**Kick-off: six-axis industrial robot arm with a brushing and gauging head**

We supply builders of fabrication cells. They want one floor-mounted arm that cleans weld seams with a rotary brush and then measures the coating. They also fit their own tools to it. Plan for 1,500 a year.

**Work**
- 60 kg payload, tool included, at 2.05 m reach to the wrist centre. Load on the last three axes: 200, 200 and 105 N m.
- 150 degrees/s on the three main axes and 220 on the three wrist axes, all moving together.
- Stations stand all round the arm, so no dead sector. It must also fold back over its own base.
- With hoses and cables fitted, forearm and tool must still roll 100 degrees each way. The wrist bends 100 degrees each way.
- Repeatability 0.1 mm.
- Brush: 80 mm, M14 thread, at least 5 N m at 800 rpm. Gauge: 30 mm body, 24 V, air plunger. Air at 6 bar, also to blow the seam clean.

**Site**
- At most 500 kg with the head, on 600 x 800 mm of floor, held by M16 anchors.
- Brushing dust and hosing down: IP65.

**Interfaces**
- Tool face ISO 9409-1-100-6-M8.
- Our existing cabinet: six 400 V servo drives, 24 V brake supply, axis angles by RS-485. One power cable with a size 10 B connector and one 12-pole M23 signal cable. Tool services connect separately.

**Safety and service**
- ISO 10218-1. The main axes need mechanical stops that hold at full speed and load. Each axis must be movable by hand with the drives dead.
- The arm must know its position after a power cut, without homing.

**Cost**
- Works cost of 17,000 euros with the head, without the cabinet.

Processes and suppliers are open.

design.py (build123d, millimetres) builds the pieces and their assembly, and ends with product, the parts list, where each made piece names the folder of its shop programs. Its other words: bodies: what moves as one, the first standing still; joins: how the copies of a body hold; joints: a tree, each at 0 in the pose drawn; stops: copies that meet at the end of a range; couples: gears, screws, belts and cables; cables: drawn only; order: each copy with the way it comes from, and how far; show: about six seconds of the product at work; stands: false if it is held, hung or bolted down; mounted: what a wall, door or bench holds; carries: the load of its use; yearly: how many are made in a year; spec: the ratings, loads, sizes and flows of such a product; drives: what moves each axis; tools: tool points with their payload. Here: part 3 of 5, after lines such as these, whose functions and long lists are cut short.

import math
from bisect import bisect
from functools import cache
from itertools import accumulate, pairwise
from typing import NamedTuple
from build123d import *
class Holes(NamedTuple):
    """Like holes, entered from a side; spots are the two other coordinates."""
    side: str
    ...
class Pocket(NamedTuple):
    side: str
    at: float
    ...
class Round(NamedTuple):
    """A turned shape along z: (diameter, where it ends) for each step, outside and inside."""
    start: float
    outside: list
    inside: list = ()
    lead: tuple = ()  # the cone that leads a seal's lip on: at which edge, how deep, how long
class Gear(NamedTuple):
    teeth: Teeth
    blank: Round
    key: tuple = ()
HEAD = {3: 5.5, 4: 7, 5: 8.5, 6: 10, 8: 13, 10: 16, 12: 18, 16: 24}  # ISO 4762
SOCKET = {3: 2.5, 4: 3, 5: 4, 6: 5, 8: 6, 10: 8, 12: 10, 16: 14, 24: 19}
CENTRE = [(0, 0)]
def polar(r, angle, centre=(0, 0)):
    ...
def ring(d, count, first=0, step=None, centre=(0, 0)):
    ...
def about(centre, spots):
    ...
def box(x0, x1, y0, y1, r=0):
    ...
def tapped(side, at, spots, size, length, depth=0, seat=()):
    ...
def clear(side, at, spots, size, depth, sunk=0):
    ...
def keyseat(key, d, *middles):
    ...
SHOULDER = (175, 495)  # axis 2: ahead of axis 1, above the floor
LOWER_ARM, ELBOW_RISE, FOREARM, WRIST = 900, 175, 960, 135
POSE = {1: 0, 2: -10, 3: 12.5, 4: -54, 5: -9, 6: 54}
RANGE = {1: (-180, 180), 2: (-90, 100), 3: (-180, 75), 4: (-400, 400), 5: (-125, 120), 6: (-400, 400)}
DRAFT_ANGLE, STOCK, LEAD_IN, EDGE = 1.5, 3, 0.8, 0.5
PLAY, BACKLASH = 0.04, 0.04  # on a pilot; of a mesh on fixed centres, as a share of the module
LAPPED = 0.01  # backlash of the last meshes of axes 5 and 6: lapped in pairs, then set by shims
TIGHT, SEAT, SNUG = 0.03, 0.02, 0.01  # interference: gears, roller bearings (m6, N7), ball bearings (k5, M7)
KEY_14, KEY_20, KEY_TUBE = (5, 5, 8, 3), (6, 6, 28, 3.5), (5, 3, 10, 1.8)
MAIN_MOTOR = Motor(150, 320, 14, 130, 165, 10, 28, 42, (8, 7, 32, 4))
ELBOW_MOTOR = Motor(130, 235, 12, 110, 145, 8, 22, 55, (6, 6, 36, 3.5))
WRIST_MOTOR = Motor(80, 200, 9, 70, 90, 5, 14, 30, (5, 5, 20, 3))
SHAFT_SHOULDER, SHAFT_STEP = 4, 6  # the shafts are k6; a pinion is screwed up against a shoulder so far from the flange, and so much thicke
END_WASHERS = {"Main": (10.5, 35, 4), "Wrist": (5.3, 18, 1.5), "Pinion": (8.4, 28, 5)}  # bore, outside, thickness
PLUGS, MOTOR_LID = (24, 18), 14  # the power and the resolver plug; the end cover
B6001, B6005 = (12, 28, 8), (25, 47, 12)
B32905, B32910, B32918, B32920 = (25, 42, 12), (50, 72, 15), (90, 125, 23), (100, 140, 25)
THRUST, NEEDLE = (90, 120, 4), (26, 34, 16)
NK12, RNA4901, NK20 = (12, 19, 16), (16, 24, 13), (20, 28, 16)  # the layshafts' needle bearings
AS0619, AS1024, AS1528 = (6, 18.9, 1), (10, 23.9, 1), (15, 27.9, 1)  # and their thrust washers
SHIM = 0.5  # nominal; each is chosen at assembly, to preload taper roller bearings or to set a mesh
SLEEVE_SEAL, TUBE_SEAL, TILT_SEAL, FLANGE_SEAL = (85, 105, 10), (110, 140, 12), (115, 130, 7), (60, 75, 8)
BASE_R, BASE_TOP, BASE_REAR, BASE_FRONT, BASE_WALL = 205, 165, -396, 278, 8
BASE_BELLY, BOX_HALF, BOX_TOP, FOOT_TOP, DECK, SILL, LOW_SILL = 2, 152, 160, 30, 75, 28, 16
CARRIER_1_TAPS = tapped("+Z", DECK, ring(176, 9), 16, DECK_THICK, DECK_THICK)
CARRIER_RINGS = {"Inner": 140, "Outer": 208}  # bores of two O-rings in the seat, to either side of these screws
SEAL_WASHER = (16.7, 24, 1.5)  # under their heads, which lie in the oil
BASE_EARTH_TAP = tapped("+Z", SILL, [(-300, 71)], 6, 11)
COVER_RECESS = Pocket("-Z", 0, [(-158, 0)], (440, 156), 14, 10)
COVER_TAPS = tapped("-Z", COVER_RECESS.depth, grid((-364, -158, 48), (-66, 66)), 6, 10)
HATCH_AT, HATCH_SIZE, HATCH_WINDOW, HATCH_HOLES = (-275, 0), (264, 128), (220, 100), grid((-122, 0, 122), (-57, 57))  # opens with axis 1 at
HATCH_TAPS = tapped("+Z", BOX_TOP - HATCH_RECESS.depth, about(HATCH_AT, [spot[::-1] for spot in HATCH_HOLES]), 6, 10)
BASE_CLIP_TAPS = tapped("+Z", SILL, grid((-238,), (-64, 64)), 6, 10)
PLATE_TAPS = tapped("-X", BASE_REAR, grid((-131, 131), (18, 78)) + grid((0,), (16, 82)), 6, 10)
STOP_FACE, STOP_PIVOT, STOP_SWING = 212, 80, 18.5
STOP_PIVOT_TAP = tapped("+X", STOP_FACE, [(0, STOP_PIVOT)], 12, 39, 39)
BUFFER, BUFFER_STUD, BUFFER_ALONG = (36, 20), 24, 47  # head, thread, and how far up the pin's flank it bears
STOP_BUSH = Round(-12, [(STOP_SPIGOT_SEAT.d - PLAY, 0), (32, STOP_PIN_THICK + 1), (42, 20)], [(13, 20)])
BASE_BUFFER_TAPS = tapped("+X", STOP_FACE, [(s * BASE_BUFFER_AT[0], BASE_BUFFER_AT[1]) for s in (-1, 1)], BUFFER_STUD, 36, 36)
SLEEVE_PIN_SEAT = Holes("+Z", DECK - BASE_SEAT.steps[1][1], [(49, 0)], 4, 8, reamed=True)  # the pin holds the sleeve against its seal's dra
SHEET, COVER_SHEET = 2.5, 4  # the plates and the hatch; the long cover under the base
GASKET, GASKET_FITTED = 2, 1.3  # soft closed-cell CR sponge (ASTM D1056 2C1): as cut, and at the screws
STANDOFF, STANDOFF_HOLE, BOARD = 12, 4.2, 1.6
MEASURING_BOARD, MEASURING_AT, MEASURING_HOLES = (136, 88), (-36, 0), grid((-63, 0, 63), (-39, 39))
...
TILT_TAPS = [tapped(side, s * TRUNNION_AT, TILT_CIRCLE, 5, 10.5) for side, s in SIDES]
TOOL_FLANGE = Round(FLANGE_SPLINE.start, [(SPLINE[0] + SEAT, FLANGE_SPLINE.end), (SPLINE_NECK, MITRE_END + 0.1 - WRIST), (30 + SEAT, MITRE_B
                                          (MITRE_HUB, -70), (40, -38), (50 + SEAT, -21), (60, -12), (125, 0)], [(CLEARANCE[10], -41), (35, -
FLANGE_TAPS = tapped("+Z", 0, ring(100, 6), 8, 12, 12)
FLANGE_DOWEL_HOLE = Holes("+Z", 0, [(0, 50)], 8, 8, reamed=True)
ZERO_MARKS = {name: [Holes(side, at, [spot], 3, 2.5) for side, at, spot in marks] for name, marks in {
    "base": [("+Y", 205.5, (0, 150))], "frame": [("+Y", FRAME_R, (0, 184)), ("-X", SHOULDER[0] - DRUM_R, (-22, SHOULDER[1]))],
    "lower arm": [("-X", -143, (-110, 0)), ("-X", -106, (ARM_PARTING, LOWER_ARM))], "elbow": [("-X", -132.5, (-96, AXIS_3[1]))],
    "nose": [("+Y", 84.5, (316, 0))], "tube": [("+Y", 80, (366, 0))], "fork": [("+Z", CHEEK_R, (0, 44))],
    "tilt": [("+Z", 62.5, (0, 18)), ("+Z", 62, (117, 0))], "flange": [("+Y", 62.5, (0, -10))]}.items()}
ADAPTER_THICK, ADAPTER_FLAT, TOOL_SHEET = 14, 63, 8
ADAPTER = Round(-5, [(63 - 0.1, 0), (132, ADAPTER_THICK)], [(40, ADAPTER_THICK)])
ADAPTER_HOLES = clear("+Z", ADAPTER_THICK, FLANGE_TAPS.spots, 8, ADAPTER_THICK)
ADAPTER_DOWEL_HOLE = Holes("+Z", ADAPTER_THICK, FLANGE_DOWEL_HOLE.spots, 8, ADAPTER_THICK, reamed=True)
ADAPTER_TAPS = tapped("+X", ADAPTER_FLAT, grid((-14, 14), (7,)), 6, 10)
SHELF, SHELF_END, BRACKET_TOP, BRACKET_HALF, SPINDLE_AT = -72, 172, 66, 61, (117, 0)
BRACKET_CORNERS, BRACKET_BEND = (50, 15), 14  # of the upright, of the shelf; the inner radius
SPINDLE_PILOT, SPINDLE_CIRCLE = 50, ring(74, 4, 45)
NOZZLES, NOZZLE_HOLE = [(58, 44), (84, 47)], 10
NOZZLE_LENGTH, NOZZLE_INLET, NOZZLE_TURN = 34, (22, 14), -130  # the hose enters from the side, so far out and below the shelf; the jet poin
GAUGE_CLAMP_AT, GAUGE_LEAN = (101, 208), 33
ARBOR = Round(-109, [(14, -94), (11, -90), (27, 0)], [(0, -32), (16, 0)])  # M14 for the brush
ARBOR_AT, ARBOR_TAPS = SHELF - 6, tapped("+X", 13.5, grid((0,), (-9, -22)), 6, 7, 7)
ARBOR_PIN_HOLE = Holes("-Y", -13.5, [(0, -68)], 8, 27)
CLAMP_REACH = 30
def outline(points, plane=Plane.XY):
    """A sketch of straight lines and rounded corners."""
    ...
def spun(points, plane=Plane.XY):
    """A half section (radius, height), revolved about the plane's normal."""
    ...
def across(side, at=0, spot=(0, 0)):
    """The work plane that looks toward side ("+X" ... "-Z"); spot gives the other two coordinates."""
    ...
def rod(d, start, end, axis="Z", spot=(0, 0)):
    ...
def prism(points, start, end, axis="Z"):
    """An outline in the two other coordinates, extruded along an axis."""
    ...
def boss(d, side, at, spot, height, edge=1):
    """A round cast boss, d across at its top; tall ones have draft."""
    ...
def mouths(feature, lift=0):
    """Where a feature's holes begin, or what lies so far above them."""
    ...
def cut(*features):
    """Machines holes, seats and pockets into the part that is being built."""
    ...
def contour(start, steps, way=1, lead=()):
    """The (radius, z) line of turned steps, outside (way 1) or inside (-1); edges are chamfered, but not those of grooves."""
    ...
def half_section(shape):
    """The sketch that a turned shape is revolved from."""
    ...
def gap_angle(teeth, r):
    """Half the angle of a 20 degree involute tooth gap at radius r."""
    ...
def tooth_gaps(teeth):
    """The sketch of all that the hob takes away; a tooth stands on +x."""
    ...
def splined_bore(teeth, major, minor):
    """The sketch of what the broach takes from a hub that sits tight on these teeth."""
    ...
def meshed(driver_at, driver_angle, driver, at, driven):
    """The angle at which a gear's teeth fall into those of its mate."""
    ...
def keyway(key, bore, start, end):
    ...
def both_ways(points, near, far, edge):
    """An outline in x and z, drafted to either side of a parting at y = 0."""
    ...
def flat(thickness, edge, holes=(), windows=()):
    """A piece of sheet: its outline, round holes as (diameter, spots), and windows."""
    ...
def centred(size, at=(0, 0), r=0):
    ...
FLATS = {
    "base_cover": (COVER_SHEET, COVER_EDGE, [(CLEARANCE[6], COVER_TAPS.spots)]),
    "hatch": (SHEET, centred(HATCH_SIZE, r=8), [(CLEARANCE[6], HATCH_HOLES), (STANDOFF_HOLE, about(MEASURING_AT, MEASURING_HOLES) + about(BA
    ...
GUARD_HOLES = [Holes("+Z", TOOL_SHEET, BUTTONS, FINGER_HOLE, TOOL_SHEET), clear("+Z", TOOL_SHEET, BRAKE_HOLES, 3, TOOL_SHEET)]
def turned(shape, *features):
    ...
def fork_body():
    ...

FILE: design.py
@cache
def fork_cores():
    """The slot with both cheeks' chambers, and the chamber of the spur gears."""
    with BuildPart() as cheeks:
        add(prism(box(SLOT_END, 130, -SLOT_HALF, SLOT_HALF, 28), -CHEEK_R - 6, CHEEK_R + 6))
        scoop = spun([(0, 80), (42, 92), (52, 92), (66, 106, 6), (66, 150), (0, 150)], across("+X"))
        add([scoop.rotate(Axis.Y, s * RANGE[5][0]) & prism(box(-200, 0, -80, 80), -80, 80) for s in (-1, 1)])
        add(rod(CHEEK_SEAL_BORES[0].steps[1][0] - 2 * STOCK, -50, 50, "Y"))
        for _, s in SIDES:
            add(rod(CHEEK_ROOM - 2 * STOCK, s * 70, s * (CHEEK_FACE + STOCK), "Y"))
            add(rod(CHEEK_ROOM + 2, s * (CHEEK_FLOOR + 0.5), s * (HYPOID_BACK + 2), "Y"))
    with BuildPart() as spurs:
        add(prism([(-52, 20, 8), (-40, -26, 8), (40, -26, 8), (52, 20, 8), (50, 60, 12), (-50, 60, 12)], FORK_REAR - 8, FORK_WEB, "X"))
        add([rod(63, FORK_REAR - 8, FORK_WEB, "X", spot) for spot in [*PINIONS.values(), *CENTRE]])
        add([rod(24, FORK_WEB - 1, NEEDLE_AT, "X", spot) for spot in PINIONS.values()])
    return [cheeks.part, spurs.part]


def make_wrist_fork():
    with BuildPart() as fork:
        add(fork_body())
        add(fork_cores(), mode=Mode.SUBTRACT)
        cut(PINION_BORES, FORK_SHAFT_BORE, FORK_TAPS, FORK_DOWEL_HOLE, FORK_DOWEL_SLOT, *CHEEK_BORES, *CHEEK_SEAL_BORES, *CHEEK_TAPS, *FORK_PLUGS, FORK_USER_TAP)
        cut(CAP_POCKETS, CAP_TAPS, FORK_POCKET, FORK_HOLES, FORK_CORNER_TAPS, *ZERO_MARKS["fork"])
    return fork.part


def make_pinion_cap():
    with BuildPart() as cap:
        add(flat(*FLATS["pinion_cap"]))
        cut(CAP_HOLES)
    return cap.part


def make_wrist_cover():
    return turned(WRIST_COVER, WRIST_COVER_HOLES, WRIST_COVER_PLUG)

@cache
def tilt_body():
    with BuildPart() as body:
        add(both_ways(TILT_NECK, TILT_HALF - 0.5, TILT_HALF - 0.5, 4))
        add(spun(TILT_HEAD, across("+X")))
        add([boss(TILT_BOSS, side, s * (TILT_HALF + STOCK), (0, 0), 8, 1) for side, s in SIDES])
    return body.part


def tilt_core():
    return spun([(0, -95), (20, -95), (20, 46), (17, 50), (17, 99), (30, 102), (30, 150), (0, 150)], across("+X"))


def make_tilt_housing():
    with BuildPart() as housing:
        add(tilt_body())
        split(bisect_by=across("+X", TILT_REAR_BORE.at))
        cut(TILT_REAR_BORE, TILT_FRONT_BORE, *TILT_SIDE_BORES, *MITRE_ROOMS, *TILT_TAPS, *ZERO_MARKS["tilt"])
    return housing.part


def make_trunnion():
    return turned(TRUNNION, TRUNNION_HOLES)


def make_drive_trunnion():
    return turned(DRIVE_TRUNNION, TRUNNION_HOLES, DRIVE_TRUNNION_TAPS)


def make_tool_flange():
    return spur(Gear(FLANGE_SPLINE, TOOL_FLANGE), FLANGE_TAPS, FLANGE_DOWEL_HOLE, *ZERO_MARKS["flange"])


# ---------------------------------------------------------------- gears and shafts
def hobbed(teeth):
    extrude(tooth_gaps(teeth), teeth.end - teeth.start, dir=(0, 0, 1), mode=Mode.SUBTRACT)


def broached(teeth, diameters):
    extrude(splined_bore(teeth, *diameters), 50, both=True, mode=Mode.SUBTRACT)


def spur(wheel, *features):
    with BuildPart() as piece:
        revolve(half_section(wheel.blank))
        if wheel.key:
            add(keyway(wheel.key, min(wheel.blank.inside)[0], wheel.blank.start, wheel.blank.inside[-1][1]), mode=Mode.SUBTRACT)
        cut(*features)
        hobbed(wheel.teeth)
    return piece.part


def make_pinion_1():
    return spur(PINION_1)


def make_centre_wheel():
    return spur(CENTRE_WHEEL, CENTRE_WHEEL_HOLES)


def make_pinion_4():
    return spur(PINION_4)


def make_pinion_5():
    return spur(PINION_5)


def make_pinion_6():
    return spur(PINION_6)


def make_lay_wheel():
    return spur(LAY_WHEEL)


def make_splined_lay_wheel():
    with BuildPart() as wheel:
        add(spur(SPLINED_WHEEL))
        broached(LAYSHAFT_2.teeth, LAY_SPLINE)
    return wheel.part


def make_layshaft_1():
    return spur(LAYSHAFT_1, LAYSHAFT_KEYSEAT)


def make_layshaft_2():
    return spur(LAYSHAFT_2)


def make_tube_wheel():
    return spur(TUBE_WHEEL, TUBE_WHEEL_HOLES, TUBE_WHEEL_DOWELS)


def make_input_wheel_5():
    return spur(INPUT_WHEEL_5)


def make_input_wheel_6():
    return spur(INPUT_WHEEL_6)


def make_hollow_shaft():
    return turned(HOLLOW_SHAFT, HOLLOW_KEYSEATS)


def make_inner_shaft():
    return turned(INNER_SHAFT, INNER_KEYSEATS)


def make_wrist_gear_5():
    return spur(SPUR_5)


def make_wrist_gear_6():
    return spur(SPUR_6)


def make_offset_gear():
    return spur(PINION_SPUR)


THREAD_START = (NECK_AT + THREAD_AT) / 2 - PINION_AT  # the grooves run out in the middle of the neck, on +x and -x


def hypoid_pinion(hand):
    """A two-start pinion; hand 1 is right, -1 left. Its blank is a cylinder and not a cone"""
    out, cove = THREAD_TIP + 0.25, (THREAD_AT - NECK_AT) / 2
    half = THREAD_GAP / 2 + (out - THREAD_ROOT) * math.tan(math.radians(HYPOID_FLANK))
    section = outline([(THREAD_ROOT, -THREAD_GAP / 2), (out, -half), (out, half), (THREAD_ROOT, THREAD_GAP / 2)], Plane.XZ)
    groove = Solid.sweep(section, Wire([Edge.make_helix(HYPOID_LEAD, HYPOID_LEAD, THREAD_ROOT, lefthand=hand < 0)]), is_frenet=True)
    with BuildPart() as pinion:
        revolve(half_section(HYPOID_PINION))
        neck = outline([(PINION_NECK / 2, -cove, cove), (out + 1, -cove), (out + 1, cove), (PINION_NECK / 2, cove, cove)], Plane.XZ)
        revolve(neck.moved(Pos(0, 0, THREAD_START)), mode=Mode.SUBTRACT)
        cut(PINION_KEYSEAT, PINION_TAP)
        for start in range(HYPOID_STARTS):
            for turn in range(4):
                add(groove.moved(Pos(0, 0, THREAD_START + turn * HYPOID_LEAD) * Rot(0, 0, 360 * start / HYPOID_STARTS)), mode=Mode.SUBTRACT)
    return pinion.part


def make_hypoid_pinion_5():
    return hypoid_pinion(1)


def make_hypoid_pinion_6():
    return hypoid_pinion(-1)


def hypoid_flank(r, z, side, hand):
    """A point on a wheel's flank: as far to that side as the pinion's thread sweeps at this radius and height, while the two roll together."""
    screw, below = HYPOID_LEAD / math.tau, HYPOID_BACK - PINION_Y - z
    reach, swept = math.sqrt((THREAD_TIP + 1) ** 2 - below ** 2), []
    for aside in (reach * k / 100 for k in range(-100, 101)):
        y = HYPOID_OFFSET + aside
        x = math.sqrt(r * r - y * y)
        half = (HYPOID_PITCH - THREAD_GAP + LAPPED) / 2 - (math.hypot(aside, below) - THREAD_ROOT) * math.tan(math.radians(HYPOID_FLANK))
        swept.append(side * math.atan2(y, x) + (side * (x - screw * math.atan2(aside, below)) + half) / (screw * HYPOID_RATIO))
    return Vector(*polar(r, hand * side * math.degrees(max(swept))), z)


GAP_RADII = [HYPOID_RELIEF[1] - 1 + (HYPOID_RIM - HYPOID_RELIEF[1] + 2) * k / 6 for k in range(7)]


def hypoid_teeth(hand):
    """Cuts the relief and the generated tooth gaps into a wheel's face."""
    inner, outer, floor = HYPOID_RELIEF
    revolve(outline(box(inner, outer, floor, HYPOID_FACE + 1), Plane.XZ), mode=Mode.SUBTRACT)
    sections = []
    for z in (HYPOID_ROOT + (HYPOID_FACE + 0.1 - HYPOID_ROOT) * k / 4 for k in range(5)):
        heel, toe = ([hypoid_flank(r, z, side, hand) for r in GAP_RADII] for side in (-1, 1))
        sections.append(Wire([Edge.make_spline(heel, parameters=GAP_RADII), Edge.make_line(heel[-1], toe[-1]),
                              Edge.make_spline(toe[::-1], parameters=GAP_RADII), Edge.make_line(toe[0], heel[0])]))
    gap = Solid.make_loft(sections)
    with PolarLocations(0, HYPOID_TEETH):
        add(gap, mode=Mode.SUBTRACT)


def make_hypoid_wheel_5():
    with BuildPart() as wheel:
        revolve(half_section(HYPOID_WHEEL_5))
        cut(HYPOID_WHEEL_HOLES)
        hypoid_teeth(1)
    return wheel.part


def make_hypoid_wheel_6():
    with BuildPart() as wheel:
        revolve(half_section(HYPOID_WHEEL_6))
        broached(CROSS_SPLINE, SPLINE)
        hypoid_teeth(-1)
    return wheel.part


MITRE_CONE = MITRE.module * MITRE.count / math.sqrt(2)  # from the apex to the heel


def mitre_point(height, side=0):
    """A point at the heel, so far above the pitch cone: in the middle of a gap, or on its flank to that side."""
    r = MITRE_CONE + height
    up, aside = polar(r, side * gap_angle(MITRE._replace(count=MITRE.count * math.sqrt(2)), r))
    return Vector(up / math.sqrt(2), aside, (2 * MITRE_CONE - up) / math.sqrt(2))


MITRE_FACE = MITRE_TOE * mitre_point(MITRE_ADDENDUM).Z


def mitre_contour():
    tip = mitre_point(MITRE_ADDENDUM)
    head = [(MITRE_TOE * tip.X, MITRE_FACE), (tip.X, tip.Z), (tip.X, tip.Z + 1), (tip.X + tip.Z + 1 - MITRE_BACK, MITRE_BACK), (MITRE_HUB / 2, MITRE_BACK)]
    return head + contour(MITRE_BACK, MITRE_GEAR.outside)[2:]


def mitre_gap(size):
    """A tooth gap's section, scaled toward the apex."""
    heights = (-MITRE_DEDENDUM, 0.5 - MITRE_ADDENDUM, 0, MITRE_ADDENDUM + 0.4)  # root, then the working flank
    (left_root, *left), (right_root, *right) = ([mitre_point(h, side) * size for h in heights] for side in (-1, 1))
    return Wire([Edge.make_three_point_arc(*left), Edge.make_line(left[2], right[2]), Edge.make_three_point_arc(*right[::-1]),
                 *(Edge.make_line(a, b) for a, b in pairwise((right[0], right_root, left_root, left[0])))])


def make_mitre_gear():
    with BuildPart() as wheel:
        revolve(outline([(0, MITRE_FACE), *mitre_contour(), (0, MITRE_END)], Plane.XZ))
        with PolarLocations(0, MITRE.count, 180 / MITRE.count):
            add(Solid.make_loft([mitre_gap(0.5), mitre_gap(1.1)], ruled=True), mode=Mode.SUBTRACT)
        broached(MITRE_SPLINE, SPLINE)
    return wheel.part


def make_cross_shaft():
    with BuildPart() as shaft:
        revolve(half_section(CROSS_SHAFT))
        hobbed(MITRE_SPLINE)
        hobbed(CROSS_SPLINE)
        cut(CROSS_TAP)
    return shaft.part


def make_flange_nut():
    return turned(FLANGE_NUT, FLANGE_NUT_TAP, *FLANGE_NUT_HOLES)


# ---------------------------------------------------------------- tool
def make_tool_adapter():
    with BuildPart() as adapter:
        revolve(half_section(ADAPTER))
        split(bisect_by=across("-X", ADAPTER_FLAT))
        cut(ADAPTER_HOLES, ADAPTER_DOWEL_HOLE, ADAPTER_TAPS)
    return adapter.part


BRACKET_HOLES = clear("-X", ADAPTER_THICK, FLANGE_TAPS.spots, 8, TOOL_SHEET)
NOZZLE_TAPS = tapped("-Z", SHELF, NOZZLES, NOZZLE_HOLE, TOOL_SHEET, TOOL_SHEET)
GAUGE_TAP = tapped("+Z", TOOL_SHEET, [GAUGE_CLAMP_AT], 6, TOOL_SHEET, TOOL_SHEET)


def make_tool_bracket():
    back, front, top = ADAPTER_THICK, ADAPTER_THICK + TOOL_SHEET, SHELF + TOOL_SHEET
    with BuildPart() as bracket:
        add(prism([(back, BRACKET_TOP), (back, SHELF, BRACKET_BEND + TOOL_SHEET), (SHELF_END, SHELF), (SHELF_END, top), (front, top, BRACKET_BEND),
                   (front, BRACKET_TOP)], -BRACKET_HALF, BRACKET_HALF, "Y"))
        fillet(bracket.edges().filter_by(Axis.X).group_by(Axis.Z)[-1], BRACKET_CORNERS[0])
        fillet(bracket.edges().filter_by(Axis.Z).group_by(Axis.X)[-1], BRACKET_CORNERS[1])
        cut(BRACKET_HOLES, clear("-Z", SHELF, about(SPINDLE_AT, SPINDLE_CIRCLE), 6, TOOL_SHEET),
            Holes("-Z", SHELF, [SPINDLE_AT], SPINDLE_PILOT + 0.4, TOOL_SHEET), NOZZLE_TAPS)
    return bracket.part


def make_gauge_arm():
    with BuildPart() as arm:
        add(flat(*FLATS["gauge_arm"]))
        cut(GAUGE_TAP)
    return arm.part


def make_arbor():
    return turned(ARBOR, ARBOR_TAPS, ARBOR_PIN_HOLE)


# ---------------------------------------------------------------- bought servo motors; z along the shaft, from the flange
def motor_sizes(motor):
    """Inside a motor: the stator's radius, and where its stack, the brake and the resolver begin."""
    return 0.4 * motor.square, -0.58 * motor.length, -0.78 * motor.length, -0.92 * motor.length


def motor_sockets(motor):
    """Where the power and the resolver plug sit."""
    if motor is WRIST_MOTOR:
        return [across("-Z", -motor.length, (0, y)).location for y in (-15, 15)]
    return [across("+X", motor.square / 2, (y, 32 - motor.length)).location for y in (-20, 20)]


def make_motor_housing(motor):
    r, stack, brake, resolver = motor_sizes(motor)
    half, notch, bore = motor.square / 2, motor.circle / math.sqrt(8) - HEAD[motor.screw] / 2 - 1.5, motor.shaft / 2 + 0.03
    with BuildPart() as housing:
        with BuildSketch():
            Rectangle(motor.square, motor.square)
            Circle(motor.circle / 2 + 1.1 * motor.screw, mode=Mode.INTERSECT)
        extrude(amount=-motor.flange)
        lobe = [Vector(half, -notch), Vector(half, notch), Vector(notch, notch)]
        finned = [(*tuple(p.rotate(Axis.Z, a))[:2], radius) for a in range(0, 360, 90) for p, radius in zip(lobe, (0.08 * half, 0.08 * half, HEAD[motor.screw] / 2 + 1))]
        extrude(outline(finned, Plane.XY.offset(-motor.flange)), motor.flange - motor.length)
        chamfer(housing.faces().sort_by(Axis.Z)[0].edges(), 0.05 * half)
        with BuildSketch(Plane.XY.offset(MOTOR_LID - motor.length)):  # the seam of the end cover
            Rectangle(2 * motor.square, 2 * motor.square)
            add(outline([tuple(0.985 * v for v in corner) for corner in finned]), mode=Mode.SUBTRACT)
        extrude(amount=1.5, mode=Mode.SUBTRACT)
        add([boss(0.06 * motor.square, "-Z", -motor.length - 1.5, spot, 2) for spot in ring(0.8 * motor.square, 4, 30)])  # its screws
        add(spun([(0, 0), (motor.spigot / 2 - PLAY / 2, 0), (motor.spigot / 2 - PLAY / 2, 2.5), (motor.spigot / 2 - 0.5, 3), (0, 3)]))
        add(spun([(0, 3), (bore + SHAFT_STEP / 2, 3), (bore + SHAFT_STEP / 2, -20), (r, -20), (r, stack), (bore, stack), (bore, stack - 10), (0.8 * r, stack - 10), (0.8 * r, brake),
                  (bore + 3, brake), (bore + 3, brake - 5), (0.55 * r, brake - 5), (0.55 * r, resolver), (0, resolver)]), mode=Mode.SUBTRACT)
        cut(clear("-Z", -motor.flange, ring(motor.circle, 4, 45), motor.screw, motor.flange))
        add([place * rod(d - 6, -8, 1) for place, d in zip(motor_sockets(motor), PLUGS)], mode=Mode.SUBTRACT)
        add(ring_groove(motor.spigot + 2, 2, Plane.XY), mode=Mode.SUBTRACT)
    return housing.part


def sleeve(bore, outside, start, end):
    with BuildPart() as piece:
        revolve(outline(box(bore / 2, outside / 2, start, end), Plane.XZ))
    return piece.part


def make_stator(motor):
    r, stack, _, _ = motor_sizes(motor)
    return sleeve(1.2 * r, 2 * r, stack, -20)


def centre_tap(motor):
    """DIN 332 D."""
    return tapped("+Z", motor.shaft_length, CENTRE, motor.screw, 2.2 * motor.screw)


def make_rotor(motor):
    r, stack, _, resolver = motor_sizes(motor)
    with BuildPart() as rotor:
        revolve(half_section(Round(resolver + 1, [(motor.shaft, stack + 0.1), (1.2 * r - 1.6, -20.1), (motor.shaft + SHAFT_STEP, SHAFT_SHOULDER),
                                                  (motor.shaft + SNUG, motor.shaft_length)])))
        add(key_place(motor.key, keyseat(motor.key, motor.shaft, motor.shaft_length - 3 - motor.key[2] / 2))[0] * make_key(motor.key))
        cut(centre_tap(motor))
    return rotor.part


def make_brake(motor):
    r, stack, brake, _ = motor_sizes(motor)
    return sleeve(motor.shaft + 0.6, 1.6 * r, brake, stack - 10)


def make_resolver(motor):
    r, _, brake, resolver = motor_sizes(motor)
    return sleeve(motor.shaft + 0.8, 1.1 * r, resolver, brake - 5)


def ring_groove(bore, cord, face):
    """An O-ring's groove in a flange: it is squeezed by a fifth."""
    return spun(box(bore / 2 - 0.15 * cord, bore / 2 + 1.15 * cord, -0.8 * cord, 0), face)


def make_o_ring(bore, cord):
    with BuildPart() as seal:
        Torus((bore + cord) / 2, cord / 2)
    return seal.part


def make_plate_o_ring():
    way = outline(PLATE_SEAL).outer_wire()
    with BuildPart() as seal:
        with BuildSketch(Plane(way @ 0, z_dir=way % 0)):
            Circle(1)
        sweep(path=way)
    return seal.part


# ---------------------------------------------------------------- bought cycloidal reducers; z along the axis, toward the motor
def flipped(spots):
    return [(u, -v) for u, v in spots]


CASE_1_TAPS = tapped("+Z", FRAME_SEAT, FRAME_HOLES.spots, 12, 25, 25)
CARRIER_1_HOLES = clear("+Z", 165, CARRIER_1_TAPS.spots, 16, 165 - DECK, 22)
INPUT_1_TAPS = tapped("+Z", CENTRE_WHEEL_AT, CENTRE_WHEEL_HOLES.spots, 6, 14)
CASE_2_HOLES = clear("-Z", -38, flipped(DRUM_CIRCLE), 12, 26)
CARRIER_2_TAPS = tapped("-Z", HUB_2_BORE.at, flipped(HUB_2_CIRCLE), 12, 23)
CASE_3_HOLES = clear("-Z", -116, flipped(BARREL_CIRCLE), 8, 10, 4)
CARRIER_3_TAPS = tapped("-Z", HUB_3_BORE.at, flipped(HUB_3_CIRCLE), 10, 20)
INPUT_SEATS = {2: MOTOR_2_FACE - MAIN_MOTOR.shaft_length, 3: MOTOR_3_BORE.at - ELBOW_MOTOR.shaft_length}  # an input gear comes out with its motor
INPUT_HOLES = {k: clear("-Z", INPUT_SEATS[k] - 25, CENTRE, motor.screw, 25, 36) for k, motor in ((2, MAIN_MOTOR), (3, ELBOW_MOTOR))}
REDUCERS = {  # case, carrier, input
    1: ((Round(87, [(285, 150), (345, FRAME_SEAT), (285 - PLAY, 187)], [(230.2, 110), (250.2, 165), (230.2, 187)]), CASE_1_TAPS),
        (Round(DECK - 4, [(130 - PLAY, DECK), (230, 110.05), (250, 164.95), (230, 187)], [(88, 150), (140.1, 160.05), (130.1, 187)]), CARRIER_1_HOLES),
        (Round(150.05, [(140, 160), (130, CENTRE_WHEEL_AT), (96 - PLAY, CENTRE_WHEEL_AT + 4)], [(88, CENTRE_WHEEL_AT + 4)]), INPUT_1_TAPS)),
    2: ((Round(-54, [(296, -38), (360, DRUM_BORE.at), (300 - PLAY, 14), (290, 46)], [(262.2, -30), (276.2, 30), (262.2, 46)]), CASE_2_HOLES),
        (Round(-67, [(180 - PLAY, HUB_2_BORE.at), (262, -29.95), (276, 29.95), (262, 46)], [(0, -10), (26.1, 30), (46.1, 46)]), CARRIER_2_TAPS),
        (Round(-9.95, [(26, 30.05), (46, 84)], [(0, INPUT_SEATS[2]), (MAIN_MOTOR.shaft + PLAY, 84)]), INPUT_HOLES[2])),
    3: ((Round(-120, [(244, BARREL_BORE.at), (182 - PLAY, -86), (174, -36)], [(150.2, -104), (162.2, -50), (150.2, -36)]), CASE_3_HOLES),
        (Round(-129, [(90 - PLAY, HUB_3_BORE.at), (150, -103.95), (162, -50.05), (150, -36)], [(0, -62), (20.1, -36)]), CARRIER_3_TAPS),
        (Round(-61.95, [(20, -35), (38, 22)], [(0, INPUT_SEATS[3]), (ELBOW_MOTOR.shaft + PLAY, 22)]), INPUT_HOLES[3])),
}
CASE_RINGS = {1: (290, FRAME_SEAT), 2: (305, DRUM_BORE.at), 3: (187, BARREL_BORE.at)}  # O-ring's bore, face


def make_reducer_case(axis):
    bore, face = CASE_RINGS[axis]
    with BuildPart() as case:
        add(turned(*REDUCERS[axis][0]))
        add(ring_groove(bore, 3, Plane.XY.offset(face)), mode=Mode.SUBTRACT)
    return case.part


def make_reducer_carrier(axis):
    return turned(*REDUCERS[axis][1])


def make_reducer_input(axis, motor=None):
    shape = REDUCERS[axis][2][0]
    with BuildPart() as piece:
        add(turned(*REDUCERS[axis][2]))
        if motor:
            add(keyway(motor.key, motor.shaft, shape.inside[0][1], shape.inside[1][1]), mode=Mode.SUBTRACT)
    return piece.part


# ---------------------------------------------------------------- standard parts
@cache
def make_screw(standard, size, length):
    r, head = size / 2, HEAD[size] / 2
    shank = [(0, -length), (r - 0.5, -length), (r, 0.5 - length), (r, 0)]
    top = {"ISO4762": [(head, 0), (head, 0.9 * size), (head - 0.09 * size, size), (0, size)],
           "ISO7380": [(0.875 * size, 0), (0.875 * size, 0.1 * size), (0.7 * size, 0.42 * size, 0.8 * size), (0.42 * size, 0.55 * size), (0, 0.55 * size)],
           "ISO4026": [(0, 0)]}[standard]
    with BuildPart() as screw:
        revolve(outline(shank + top, Plane.XZ))
        with BuildSketch(Plane.XY.offset(top[-1][1])):
            RegularPolygon((SOCKET[size] if standard == "ISO4762" else size * (0.5 if standard == "ISO4026" else 0.65)) / 2, 6, major_radius=False)
        extrude(amount=-(0.35 if standard == "ISO7380" else 0.55) * size, mode=Mode.SUBTRACT)
    return screw.part


def make_inner_ring(bearing):
    bore, outside, width = bearing
    return sleeve(bore, bore + 0.32 * (outside - bore), 0, width)


def make_outer_ring(bearing):
    bore, outside, width = bearing
    race, lip = (bore + 0.32 * (outside - bore)) / 2 + 0.05, (bore + 0.62 * (outside - bore)) / 2
    with BuildPart() as piece:
        revolve(outline([(race, 0.3), (lip, 0.3), (lip, 0), (outside / 2, 0), (outside / 2, width), (lip, width), (lip, width - 0.3), (race, width - 0.3)], Plane.XZ))
    return piece.part


def make_needle_bearing(bearing):
    return sleeve(bearing[0] + PLAY, bearing[1], 0, bearing[2])


def make_washer(washer):
    return sleeve(*washer[:2], 0, washer[2])


def make_lip_seal(seal):
    shaft, out, width = seal[0] / 2, seal[1] / 2, seal[2]
    wall = min(2, width / 3.5)
    with BuildPart() as piece:
        revolve(outline([(out, 0), (out, width), (shaft + wall / 2, width), (shaft, wall), (shaft, wall / 2), (shaft + 1.25 * wall, wall / 2),
                         (shaft + 1.25 * wall, width - wall), (out - wall, width - wall), (out - wall, 0)], Plane.XZ))
    return piece.part


def make_end_cap(d):
    return turned(Round(0, [(d, 7)], [(d - 4, 5), (0, 7)]))


@cache
def make_key(key):
    width, height, length, _ = key
    with BuildPart() as piece:
        with BuildSketch():
            SlotOverall(length, width, rotation=90)
        extrude(amount=height)
    return piece.part


def key_place(key, seats):
    return mouths(seats, -key[3])


def make_circlip(bore, outside, thickness):
    with BuildPart() as clip:
        revolve(outline(box(bore / 2, outside / 2, 0, thickness), Plane.XZ), revolution_arc=335)
    return clip.part


def make_dowel(d, length):
    return turned(Round(0, [(d, length)]))


def make_earth_stud():
    return sleeve(0, EARTH_HOLE, 0, 10)


def make_nut(size, flats, height):
    with BuildPart() as nut:
        with BuildSketch():
            RegularPolygon(flats / 2, 6, major_radius=False)
            Circle(size / 2, mode=Mode.SUBTRACT)
        extrude(amount=height)
    return nut.part


def make_air_union():
    return turned(Round(-14, [(NOZZLE_HOLE, 0), (16, 6), (14, 18)], [(6, 18)]))


def make_buffer():
    with BuildPart() as buffer:
        stud_r, r, high = BUFFER_STUD / 2, BUFFER[0] / 2, BUFFER[1]
        revolve(outline([(0, -BUFFER_STUD), (stud_r, -BUFFER_STUD), (stud_r, 0), (r, 0), (r, high, 3), (0, high)], Plane.XZ))
        with BuildSketch(Plane.XY.offset(high)):
            RegularPolygon(SOCKET[BUFFER_STUD] / 2, 6, major_radius=False)
        extrude(amount=-8, mode=Mode.SUBTRACT)
    return buffer.part


def make_button_boot():
    tip = BUTTON_HEIGHT + 0.3 - STANDOFF
    with BuildPart() as boot:
        revolve(outline([(0, tip), (2, tip), (2, -SHEET - 1), (BUTTON_HOLE / 2 + 0.4, -SHEET - 1), (BUTTON_HOLE / 2 + 0.4, -SHEET), (BUTTON_HOLE / 2, -SHEET),
                         (BUTTON_HOLE / 2, 0), (6.5, 0), (6, 3, 2), (0, 3)], Plane.XZ))
    return boot.part


POWER_TAPS, SIGNAL_TAPS = tapped("-Z", 0, POWER_HOLES, 3, 5, 5), tapped("-Z", 0, SIGNAL_HOLES, 3, 5, 5)


def make_power_socket():
    with BuildPart() as socket:
        extrude(outline(centred((93, 43), r=4)), 5)
        add(prism(centred((73, 43), r=5), 5, 29))
        add(prism(centred((POWER_CUTOUT[0] - 1, POWER_CUTOUT[1] - 1), r=3), -14, 0))
        cut(POWER_TAPS, Pocket("+Z", 29, CENTRE, (66, 36), 3, 14))
    return socket.part


def make_signal_socket():
    with BuildPart() as socket:
        extrude(outline(centred((26, 26), r=3)), 5)
        revolve(half_section(Round(-SOCKET_TAIL[1], [(SOCKET_TAIL[0], 0), (21, 8), (23, 22)], [(0, 10), (18, 22)])))
        cut(SIGNAL_TAPS)
    return socket.part


def make_plug(d):
    return turned(Round(-8, [(d - 6, 0), (d, 12), (d - 4, 24), (d - 7, 30)]))


def make_battery():
    with BuildPart() as pack:
        add(prism(centred(BATTERY, r=7), 0.5, BATTERY[2]))
        add(prism(centred((12, 72), r=4), STANDOFF - SHEET, STANDOFF - SHEET + 2))
        cut(clear("+Z", STANDOFF - SHEET + 2, BATTERY_HOLES, 3, 2))
    return pack.part


def make_clamp(d, size=6):
    """A cushioned P-clip, with its screw hole at the origin and its loop toward -x."""
    loop = (-CLAMP_REACH, d / 2 + 2.5)
    with BuildPart() as clamp:
        add(prism(box(-CLAMP_REACH, 10, -10, 10, 3), 0, 2))
        add(rod(d + 4, -12, 12, "Y", loop))
        add(rod(d, -12, 12, "Y", loop), mode=Mode.SUBTRACT)
        cut(clear("+Z", 2, CENTRE, size, 2))
    return clamp.part


def make_eye_bolt():
    with BuildPart() as eye:
        revolve(outline([(0, -17), (5, -17), (5, 0), (12.5, 0), (11, 7), (0, 7)], Plane.XZ))
        with Locations(across("+X", 0, (0, 25)).location):
            Torus(17.5, 5)
    return eye.part


# ---------------------------------------------------------------- bought parts of the tool; the spindle's z is from the shelf's top
GEARHEAD_TAPS = tapped("-Z", 0, SPINDLE_CIRCLE, 6, 12)


def make_gearhead():
    with BuildPart() as head:
        revolve(half_section(Round(-4, [(SPINDLE_PILOT, 0), (88, 22), (85, 100)])))
        add(prism(centred((88, 88), r=10), 100, 118))
        add(rod(16.1, -4, 60), mode=Mode.SUBTRACT)
        add(rod(40.1, 19.95, 40.05), mode=Mode.SUBTRACT)
        cut(GEARHEAD_TAPS)
    return head.part


def make_spindle_motor():
    with BuildPart() as motor:
        add(prism(centred((82, 82), r=9), 118, 200))
        add([rod(13, 126, 200, "Z", spot) for spot in ring(104, 4, 45)], mode=Mode.SUBTRACT)
    return motor.part

def make_spindle_encoder():
    with BuildPart() as cap:
        add(prism(centred((82, 82), r=14), 200, 214))
        fillet(cap.faces().sort_by(Axis.Z)[-1].edges(), 3)
    return cap.part


def make_spindle_shaft():
    with BuildPart() as shaft:
        revolve(half_section(Round(-46, [(16 - PLAY / 2, 20), (40, 40), (16, 59)])))
        add(prism(box(7, 9, -8, 8), -46, -16), mode=Mode.SUBTRACT)
    return shaft.part


def make_cup_brush():
    with BuildPart() as brush:
        revolve(outline([(7, 0), (24, 0, 3), (31, -13), (12, -13), (12, -18), (7, -18)], Plane.XZ))
        revolve(outline([(18, -13), (30, -13), (41, -34), (26, -34)], Plane.XZ))
    return brush.part


def make_gauge():
    return turned(Round(-24, [(30, 32)]))


def make_gauge_tip():
    return turned(Round(32, [(26, 48), (3, 88)]))


def make_nozzle():
    """The stud is blind: air comes in by the swivel at the side, and leaves by the tip."""
    out, below = NOZZLE_INLET
    with BuildPart() as nozzle:
        revolve(half_section(Round(-TOOL_SHEET, [(NOZZLE_HOLE, 0), (16, 23), (8, NOZZLE_LENGTH)])))
        add(rod(14, 0, out, "X", (0, below)))
        add([rod(6, 0, out, "X", (0, below)), rod(4, below - 4, NOZZLE_LENGTH)], mode=Mode.SUBTRACT)
    return nozzle.part


# ---------------------------------------------------------------- the links' frames
BASE = Location()
FRAME = Rot(0, 0, POSE[1])
ARM = FRAME * Pos(SHOULDER[0], 0, SHOULDER[1]) * Rot(0, POSE[2], 0)
ELBOW = ARM * Pos(0, 0, LOWER_ARM) * Rot(0, POSE[3], 0) * Pos(0, 0, ELBOW_RISE)
TUBE = ELBOW * Rot(POSE[4], 0, 0)
FORK = TUBE * Pos(FOREARM, 0, 0)
TILT = FORK * Rot(0, POSE[5], 0)
TOOL = TILT * Pos(WRIST, 0, 0) * Rot(POSE[6], 0, 0)


def on(link, side, at=0, spot=(0, 0), turn=0):
    """A place on a link, with the piece's z toward that side."""
    return link * across(side, at, spot).location * Rot(0, 0, turn)


def up(place, z):
    return place * Pos(0, 0, z)


def seats(link, *features, lift=0):
    return [link * mouth for feature in features for mouth in mouths(feature, lift)]


# The angles at which the teeth mesh, from each output back to its motor
LAY_2_TURN = meshed((0, 0), POSE[4], TUBE_WHEEL, LAYSHAFTS[1], LAYSHAFT_2)
LAY_1_TURN = meshed(LAYSHAFTS[1], LAY_2_TURN, LAY_WHEEL, LAYSHAFTS[0], LAYSHAFT_1)
MITRE_TURN = POSE[6] - 180 + 180 / MITRE.count
WHEEL_6_TURN = MITRE_TURN - 6 * 360 / CROSS_SPLINE.count  # six teeth back on its spline: both wrist gears stand tooth behind tooth, and the wrist slides on over them
THREAD_PHASE = 360 * (PINION_AT + THREAD_START + HYPOID_PITCH / 2) / HYPOID_LEAD % 180
PINION_TURN = {5: THREAD_PHASE + HYPOID_RATIO * POSE[5], 6: -THREAD_PHASE - HYPOID_RATIO * (POSE[5] + WHEEL_6_TURN)}
SHAFT_TURN = {k: meshed(PINIONS[k], PINION_TURN[k], PINION_SPUR, (0, 0), SPUR_5) for k in (5, 6)}
ROTOR_TURN = {1: meshed((0, 0), 0, CENTRE_WHEEL, MOTOR_1_AT, PINION_1) - MOTOR_1_ANGLE + 90, 2: 0, 3: 0,
              4: meshed(LAYSHAFTS[0], LAY_1_TURN, LAY_WHEEL, WRIST_MOTORS[4], PINION_4),
              5: meshed((0, 0), POSE[4] + SHAFT_TURN[5], INPUT_WHEEL_5, WRIST_MOTORS[5], PINION_5),
              6: meshed((0, 0), POSE[4] + SHAFT_TURN[6], INPUT_WHEEL_6, WRIST_MOTORS[6], PINION_6)}

MOTOR = {1: on(FRAME, "+Z", MOTOR_1_FACE, MOTOR_1_AT, MOTOR_1_ANGLE - 90) * Rot(180, 0, 0), 2: on(FRAME, "-Y", MOTOR_2_FACE, SHOULDER, 180),
         3: on(ELBOW, "-Y", MOTOR_3_BORE.at, AXIS_3, 180), **{k: on(ELBOW, "+X", HOUSING_FRONT, at) for k, at in WRIST_MOTORS.items()}}
ROTOR = {k: MOTOR[k] * Rot(0, 0, -ROTOR_TURN[k] if k == 1 else ROTOR_TURN[k]) for k in MOTOR}
MOTOR_KINDS = {"Main": (MAIN_MOTOR, (1, 2), "frame"), "Elbow": (ELBOW_MOTOR, (3,), "elbow"), "Wrist": (WRIST_MOTOR, (4, 5, 6), "elbow")}
CASE = {1: FRAME, 2: on(FRAME, "+Y", 0, SHOULDER), 3: on(ELBOW, "+Y", 0, AXIS_3)}
LAY = [on(ELBOW, "+X", LAYSHAFT_AT, at, turn) for at, turn in zip(LAYSHAFTS, (LAY_1_TURN, LAY_2_TURN))]
LAY_FLOORS = [seats(ELBOW, bore, lift=-bore.steps[0][1])[0] for bore in (PLATE_BEARING_BORES[1], NOSE_LAY_BORES[1])]
SHAFT = {k: on(TUBE, "+X", turn=SHAFT_TURN[k]) for k in (5, 6)}
PINION = {k: on(FORK, "+X", PINION_AT, PINIONS[k], PINION_TURN[k]) for k in (5, 6)}
CROSS, FLANGE = on(TILT, "-Y", turn=-MITRE_TURN), on(TOOL, "+X")
WHEEL_5, WHEEL_6 = on(TILT, "-Y", HYPOID_BACK, turn=180), on(TILT, "+Y", -HYPOID_BACK, turn=WHEEL_6_TURN + 180)
CHEEKS = [on(FORK, side) for side, _ in SIDES]
CAPS = [on(FORK, "-X", CAP_AT, at) for at in PINIONS.values()]
COVER = Pos(0, 0, COVER_RECESS.depth - GASKET_FITTED - COVER_SHEET)
HATCH = on(BASE, "-Z", HATCH_TAPS.at + GASKET_FITTED + SHEET, HATCH_AT, -90)
PLATE = on(BASE, "+X", BASE_REAR - GASKET_FITTED - SHEET)
REAR = on(ELBOW, "-X", HOUSING_REAR - GASKET_FITTED, turn=180)
SPINDLE = on(TOOL, "+Z", SHELF + TOOL_SHEET, SPINDLE_AT)
ARBOR_PLACE = on(TOOL, "+Z", ARBOR_AT, SPINDLE_AT)
GAUGE_PLACE = on(TOOL, "-Y", ADAPTER_FLAT + TOOL_SHEET)
GAUGE_CLAMP = GAUGE_PLACE * Pos(*GAUGE_CLAMP_AT, TOOL_SHEET) * Rot(0, 0, -GAUGE_LEAN)
BASE_CLIPS = [seat * Rot(0, 0, turn) for seat, turn in zip(seats(BASE, BASE_CLIP_TAPS), (-90, 90))]
FRAME_CLIPS = [seat * Rot(0, 0, turn) for seat, turn in zip(seats(FRAME, FRAME_CLIP_TAPS, lift=SPACER[2]), (207, 180))]
ELBOW_CLIP = on(ELBOW, "-X", BRACKET_FACE, BRACKET_CLIP_AT, 90)
ARM_CLAMPS = [seat * Rot(0, 0, turn) for seat, turn in zip(seats(ARM, *CLAMP_BOSSES), (0, -20))]
RIB_DAMPER = on(ARM, "+Y", RIB_TAPS.at, ELBOW_HUB, 180 - RIB_END) * Pos(-ELBOW_STOP_RADIUS, ELBOW_DAMPER[1] / 2)
DAMPER_3 = on(ELBOW, "-Y", ELBOW_DAMPER_TAPS.at, AXIS_3, SHOULDER_END) * Pos(ELBOW_STOP_RADIUS, ELBOW_DAMPER[1] / 2)
SIDE = on(BASE, "-Y", -BOX_HALF - GASKET_FITTED, SIDE_PLATE_AT)
POWER_SOCKET, SIGNAL_SOCKETS = on(PLATE, "-Z", 0, POWER_AT), [on(PLATE, "-Z", 0, SIGNAL_AT), *(on(SIDE, "+Z", SHEET, at) for at in TOOL_SOCKETS)]
UNIONS = [on(SIDE, "-Z", 0, at) for at in AIR_UNIONS]
BACK_SHELLS = [on(socket, "-Z", -SHEET) for socket in SIGNAL_SOCKETS]
GUARD = on(PLATE, "-Z", 0, BRAKE_AT)
PACK_CLAMPS = [seats(ELBOW, SIDE_BOSSES[1])[0] * Rot(0, 0, 50), seats(FORK, FORK_USER_TAP)[0] * Rot(0, 0, -40)]
HOSE_CLIPS = [seat * Rot(0, 0, turn) for seat, turn in zip(seats(FRAME, FRAME_PACK_TAPS), (-100, -85))]

PLACES = {}  # for each piece, the body and the place of each copy


def stand(body, places):
    for name, place in places.items():
        PLACES.setdefault(name, []).extend((body, p) for p in (place if isinstance(place, list) else [place]))


stand("base", {
    "Base": BASE, "Reducer 1 carrier": BASE, "Seal washer": seats(BASE, CARRIER_1_HOLES), "Carrier screw": seats(BASE, CARRIER_1_HOLES, lift=SEAL_WASHER[2]),
    **{f"{which} carrier O-ring": up(BASE, DECK - 0.9) for which in CARRIER_RINGS}, "Cable sleeve": up(BASE, SLEEVE_PIN_SEAT.at),
    "Base cover": COVER, "Base gasket": up(COVER, COVER_SHEET), "Connector plate": PLATE, "Plate gasket": up(PLATE, SHEET),
    "Sleeve pin": seats(BASE, SLEEVE_PIN_SEAT, lift=-7),
    "Hatch": HATCH, "Hatch gasket": up(HATCH, SHEET), "Sleeve O-ring": up(BASE, DECK + 3.7), "Cable clamp": BASE_CLIPS, "Clamp screw": [up(p, 2) for p in BASE_CLIPS],
    "Cover screw": seats(BASE, COVER_TAPS, lift=COVER_SHEET + GASKET_FITTED) + seats(BASE, PLATE_TAPS, HATCH_TAPS, SIDE_PLATE_TAPS, lift=SHEET + GASKET_FITTED),
    "Standoff": [HATCH * Pos(*s) for s in about(MEASURING_AT, MEASURING_HOLES) + about(BATTERY_AT, BATTERY_HOLES)] + [PLATE * Pos(*s) for s in about(BRAKE_AT, BRAKE_HOLES)],
    "Measuring board": HATCH * Pos(*MEASURING_AT, STANDOFF), "Brake board": on(PLATE, "-Z", STANDOFF + BOARD, BRAKE_AT), "Battery": HATCH * Pos(*BATTERY_AT, SHEET),
    "Board screw": [HATCH * Pos(*s, STANDOFF + BOARD) for s in about(MEASURING_AT, MEASURING_HOLES)] + [HATCH * Pos(*s, STANDOFF + 2) for s in about(BATTERY_AT, BATTERY_HOLES)]
    + [PLATE * Pos(*s, STANDOFF + BOARD) for s in about(BRAKE_AT, BRAKE_HOLES)],
    "Button boot": [on(PLATE, "-Z", 0, s) for s in about(BRAKE_AT, BUTTONS)], "Power socket": POWER_SOCKET,
    "Signal socket": [SIGNAL_SOCKETS[0], *SIGNAL_SOCKETS[2:]], "Spindle socket": SIGNAL_SOCKETS[1], "Back shell": BACK_SHELLS,
    "Button guard": GUARD, "Guard screw": seats(GUARD, GUARD_HOLES[1]), "Side plate": SIDE, "Side gasket": up(SIDE, -GASKET),
    "Toothed washer": seats(BASE, BASE_EARTH_TAP), "Earth screw": seats(BASE, BASE_EARTH_TAP, lift=TOOTHED_WASHER[2]),
    "Socket screw": seats(POWER_SOCKET, POWER_TAPS, lift=SHEET) + [s for p in SIGNAL_SOCKETS for s in seats(p, SIGNAL_TAPS, lift=SHEET)],
    "Earth stud": PLATE * Pos(*EARTH_AT), "Earth nut": PLATE * Pos(*EARTH_AT, SHEET), "Air union": UNIONS, "Union nut": [on(p, "-Z", -SHEET, turn=30) for p in UNIONS],
    "Buffer": seats(BASE, BASE_BUFFER_TAPS), "Stop bush": seats(BASE, STOP_PIVOT_TAP), "Pivot screw": seats(BASE, STOP_PIVOT_TAP, lift=STOP_BUSH.outside[-1][1])})
stand("stop pin", {"Stop pin": seats(BASE, STOP_PIVOT_TAP, lift=0.5)[0] * Rot(0, 0, -STOP_SWING)})
stand("frame", {
    "Frame": FRAME, "Reducer 1 case": CASE[1], "Reducer 2 case": CASE[2], "Frame screw": seats(FRAME, FRAME_HOLES), "Drum screw": seats(CASE[2], CASE_2_HOLES),
    **{f"Reducer {k} O-ring": up(CASE[k], CASE_RINGS[k][1] - 0.9) for k in (1, 2)},
    "Spacer": seats(FRAME, FRAME_CLIP_TAPS), "Cable clamp": FRAME_CLIPS, "Post screw": [up(p, 2) for p in FRAME_CLIPS],
    "Sleeve seal": up(FRAME, SLEEVE_SEAL_BORE.at), "Sleeve grommet": up(FRAME, FRAME_TOP), "Oil plug": seats(FRAME, FRAME_PLUGS, DRUM_PLUGS)})
stand("centre wheel", {"Reducer 1 input": FRAME, "Centre wheel": up(FRAME, CENTRE_WHEEL_AT), "Wheel screw": seats(up(FRAME, CENTRE_WHEEL_AT), CENTRE_WHEEL_HOLES)})
stand("lower arm", {
    "Lower arm": ARM, "Reducer 2 carrier": on(ARM, "+Y"), "Reducer 3 carrier": on(ARM, "+Y", 0, ELBOW_HUB),
    "Hub 2 screw": seats(ARM, HUB_2_HOLES), "Hub 3 screw": seats(ARM, HUB_3_HOLES),
    "Toothed washer": seats(ARM, ARM_EARTH_TAP), "Earth screw": seats(ARM, ARM_EARTH_TAP, lift=TOOTHED_WASHER[2]),
    "Shoulder damper": [ARM * face for face in LUG_FACES], "Elbow damper": RIB_DAMPER,
    "Block screw": [s for face in LUG_FACES for s in seats(ARM * face, SHOULDER_DAMPER_HOLES)] + seats(RIB_DAMPER, ELBOW_DAMPER_HOLES),
    "Cable clamp": ARM_CLAMPS, "Clamp screw": [up(p, 2) for p in ARM_CLAMPS]})
stand("elbow", {
    "Elbow housing": ELBOW, "Motor plate": ELBOW, "Plate O-ring": on(ELBOW, "+X", NOSE_REAR - 0.6), "Elbow grommet": on(ELBOW, "+Z", BARREL_ROOF, CABLE_WAYS[1][4]),
    "Nose": ELBOW, "Reducer 3 case": CASE[3], "Reducer 3 O-ring": up(CASE[3], BARREL_BORE.at - 0.9),
    "Barrel screw": seats(CASE[3], CASE_3_HOLES), "Nose dowel": seats(ELBOW, HOUSING_DOWEL_HOLE, HOUSING_DOWEL_SLOT, lift=-10),
    "Nose washer": seats(ELBOW, NOSE_HOLES), "Nose screw": seats(ELBOW, NOSE_HOLES, lift=NOSE_WASHER[2]), "Plate screw": seats(ELBOW, PLATE_SCREW_HOLES),
    "Rear cover": REAR, "Rear gasket": up(REAR, -GASKET_FITTED), "Rear screw": seats(ELBOW, REAR_TAPS, lift=GASKET_FITTED + REAR_WALL),
    "Elbow damper": DAMPER_3, "Block screw": seats(DAMPER_3, ELBOW_DAMPER_HOLES),
    "Oil plug": seats(ELBOW, BARREL_PLUGS, *NOSE_PLUGS), "Eye bolt": seats(ELBOW, EYE_TAP)[0] * Rot(0, 0, 35),
    "Harness bracket": ELBOW * Pos(BRACKET_FACE, 0, 0), "Clamp screw": [*seats(ELBOW, BRACKET_TAPS, lift=SHEET), up(ELBOW_CLIP, 2)],
    "Cable clamp": ELBOW_CLIP, "Clamp nut": on(ELBOW_CLIP, "-Z", -SHEET),
    "Bearing 6001 outer": [on(ELBOW, "+X", GEAR_FLOOR, LAYSHAFTS[0]), on(ELBOW, "+X", LAYSHAFT_AT)], "Needle bearing 12": on(ELBOW, "-X", NOSE_REAR, LAYSHAFTS[0]),
    "Small lay washer": on(ELBOW, "-X", NOSE_REAR - NK12[2], LAYSHAFTS[0]),
    "Rear lay washer": LAY_FLOORS[0], "Needle bearing 16": up(LAY_FLOORS[0], AS1024[2]), "Front lay washer": LAY_FLOORS[1], "Needle bearing 20": up(LAY_FLOORS[1], AS1528[2]),
    "Bearing 32918 outer": on(ELBOW, "+X", GEAR_FLOOR), "Bearing 32920 outer": on(ELBOW, "+X", NOSE_FRONT - NOSE_FRONT_BORE.steps[0][1]),
    "Tube seal": on(ELBOW, "+X", NOSE_FRONT - TUBE_SEAL[2]), "Pack clamp": PACK_CLAMPS[0], "Pack screw": up(PACK_CLAMPS[0], 2)})
for kind, (motor, axes, link) in MOTOR_KINDS.items():
    for k in axes:
        stand(link, {**{f"{kind} {part}": MOTOR[k] for part in ("motor housing", "stator", "brake", "resolver")}, f"{kind} motor O-ring": up(MOTOR[k], -0.6),
                     f"{kind} motor screw": [on(MOTOR[k], "-Z", -motor.flange, s) for s in ring(motor.circle, 4, 45)],
                     **{name: MOTOR[k] * place for name, place in zip(("Power plug", "Resolver plug"), motor_sockets(motor))}})
        stand(f"rotor {k}", {f"{kind} rotor": ROTOR[k]})
stand("rotor 1", {"Pinion 1": on(ROTOR[1], "-Z", SHAFT_SHOULDER + PINION_1.blank.outside[-1][1])})
for k in (2, 3):
    stand(f"rotor {k}", {f"Reducer {k} input": CASE[k] * Rot(0, 0, 180), f"Input {k} screw": seats(CASE[k], INPUT_HOLES[k])})
for k, plane in PINION_PLANES.items():
    stand(f"rotor {k}", {f"Pinion {k}": up(ROTOR[k], plane)})
for k, kind in ((1, "Main"), (4, "Wrist"), (5, "Wrist"), (6, "Wrist")):
    washer = up(ROTOR[k], MAIN_MOTOR.shaft_length + 1 if k == 1 else WASHER_SEAT)
    stand(f"rotor {k}", {f"{kind} end washer": washer, f"{kind} end screw": up(washer, END_WASHERS[kind][2])})
stand("layshaft 1", {"Layshaft 1": LAY[0], "Lay wheel": up(LAY[0], FIRST_PLANE - LAYSHAFT_AT), "Key 5x5": seats(LAY[0], LAYSHAFT_KEYSEAT, lift=-KEY_14[3]),
                     "Bearing 6001 inner": up(LAY[0], GEAR_FLOOR - LAYSHAFT_AT)})
stand("layshaft 2", {"Layshaft 2": LAY[1], "Splined lay wheel": up(LAY[1], SECOND_PLANE - LAYSHAFT_AT)})
NEEDLES = (NEEDLE_AT, NEEDLE_AT + NEEDLE[2])
# Across axis 5 each length is shimmed: the mesh shims set the hypoid wheels, the mitre shims the mitre pair. The stack is made 0.15 longer than the room
# between the covers, so that the fork's spring keeps both thrust cages seated, also when it has grown by 0.07 at 40 K over the steel
stand("forearm", {
    "Forearm tube": TUBE, "Tube wheel": on(TUBE, "+X", TUBE_WHEEL_AT), "Tube wheel screw": seats(on(TUBE, "+X", TUBE_WHEEL_AT), TUBE_WHEEL_HOLES),
    "Tube dowel": seats(TUBE, TUBE_END_DOWELS, lift=-12), "Bearing 32918 inner": on(TUBE, "+X", GEAR_FLOOR), "Bearing 32920 inner": on(TUBE, "+X", NOSE_FRONT - NOSE_FRONT_BORE.steps[0][1]),
    "Bearing 6005 outer": [on(TUBE, "+X", x) for x in (TUBE_WHEEL_AT, TUBE_FRONT - B6005[2])],
    "Nose oil seal": on(TUBE, "+X", TUBE_END + 1), "Wrist oil seal": on(TUBE, "-X", TUBE_FRONT - B6005[2] - 2),
    "Wrist fork": FORK, "Wrist dowel": seats(TUBE, TUBE_DOWEL_HOLES, lift=-8),
    "Wrist screw": [on(FORK, "+X", FORK_SEAT + WRIST_WASHER[2], s) for s in LOWER_SCREWS] + [on(TUBE, "-X", WRIST_SEAT, s) for s in UPPER_SCREWS],
    "Wrist washer": [on(FORK, "+X", FORK_SEAT, s) for s in LOWER_SCREWS],
    "Bearing 6001 outer": on(FORK, "+X", FORK_SHAFT_BORE.at), "Bearing 32205 outer": [on(FORK, "+X", x, s) for s in PINIONS.values() for x in PINION_CUPS],
    "Needle bearing": [on(FORK, "+X", x, s) for s in PINIONS.values() for x in NEEDLES], "Tube shim": on(TUBE, "+X", GEAR_FLOOR - SHIM),
    "Cover shim": [up(p, HYPOID_BACK + THRUST[2] + B32905[2]) for p in CHEEKS], "Mesh shim": [up(p, WRIST_COVER_AT) for p in CHEEKS],
    "Pinion shim": [up(p, -SHIM) for p in CAPS], "Pinion cap": CAPS, "Pinion cap screw": [s for p in CAPS for s in seats(p, CAP_HOLES)],
    "Tilt seal": [on(p, "-Z", CHEEK_FLOOR) for p in CHEEKS],
    "Wrist cover": [up(p, WRIST_COVER_AT) for p in CHEEKS], "Cover O-ring": [up(p, WRIST_COVER_AT + 6.7) for p in CHEEKS],
    "Cheek screw": [s for p in CHEEKS for s in seats(up(p, WRIST_COVER_AT), WRIST_COVER_HOLES)], "Cover plug": [s for p in CHEEKS for s in seats(up(p, WRIST_COVER_AT), WRIST_COVER_PLUG)],
    "Thrust washer": [up(p, HYPOID_BACK) for p in CHEEKS], "Bearing 32905 outer": [up(p, HYPOID_BACK + THRUST[2]) for p in CHEEKS], "Oil plug": seats(FORK, *FORK_PLUGS, lift=-3),
    "Pack clamp": PACK_CLAMPS[1], "Pack screw": up(PACK_CLAMPS[1], 2)})
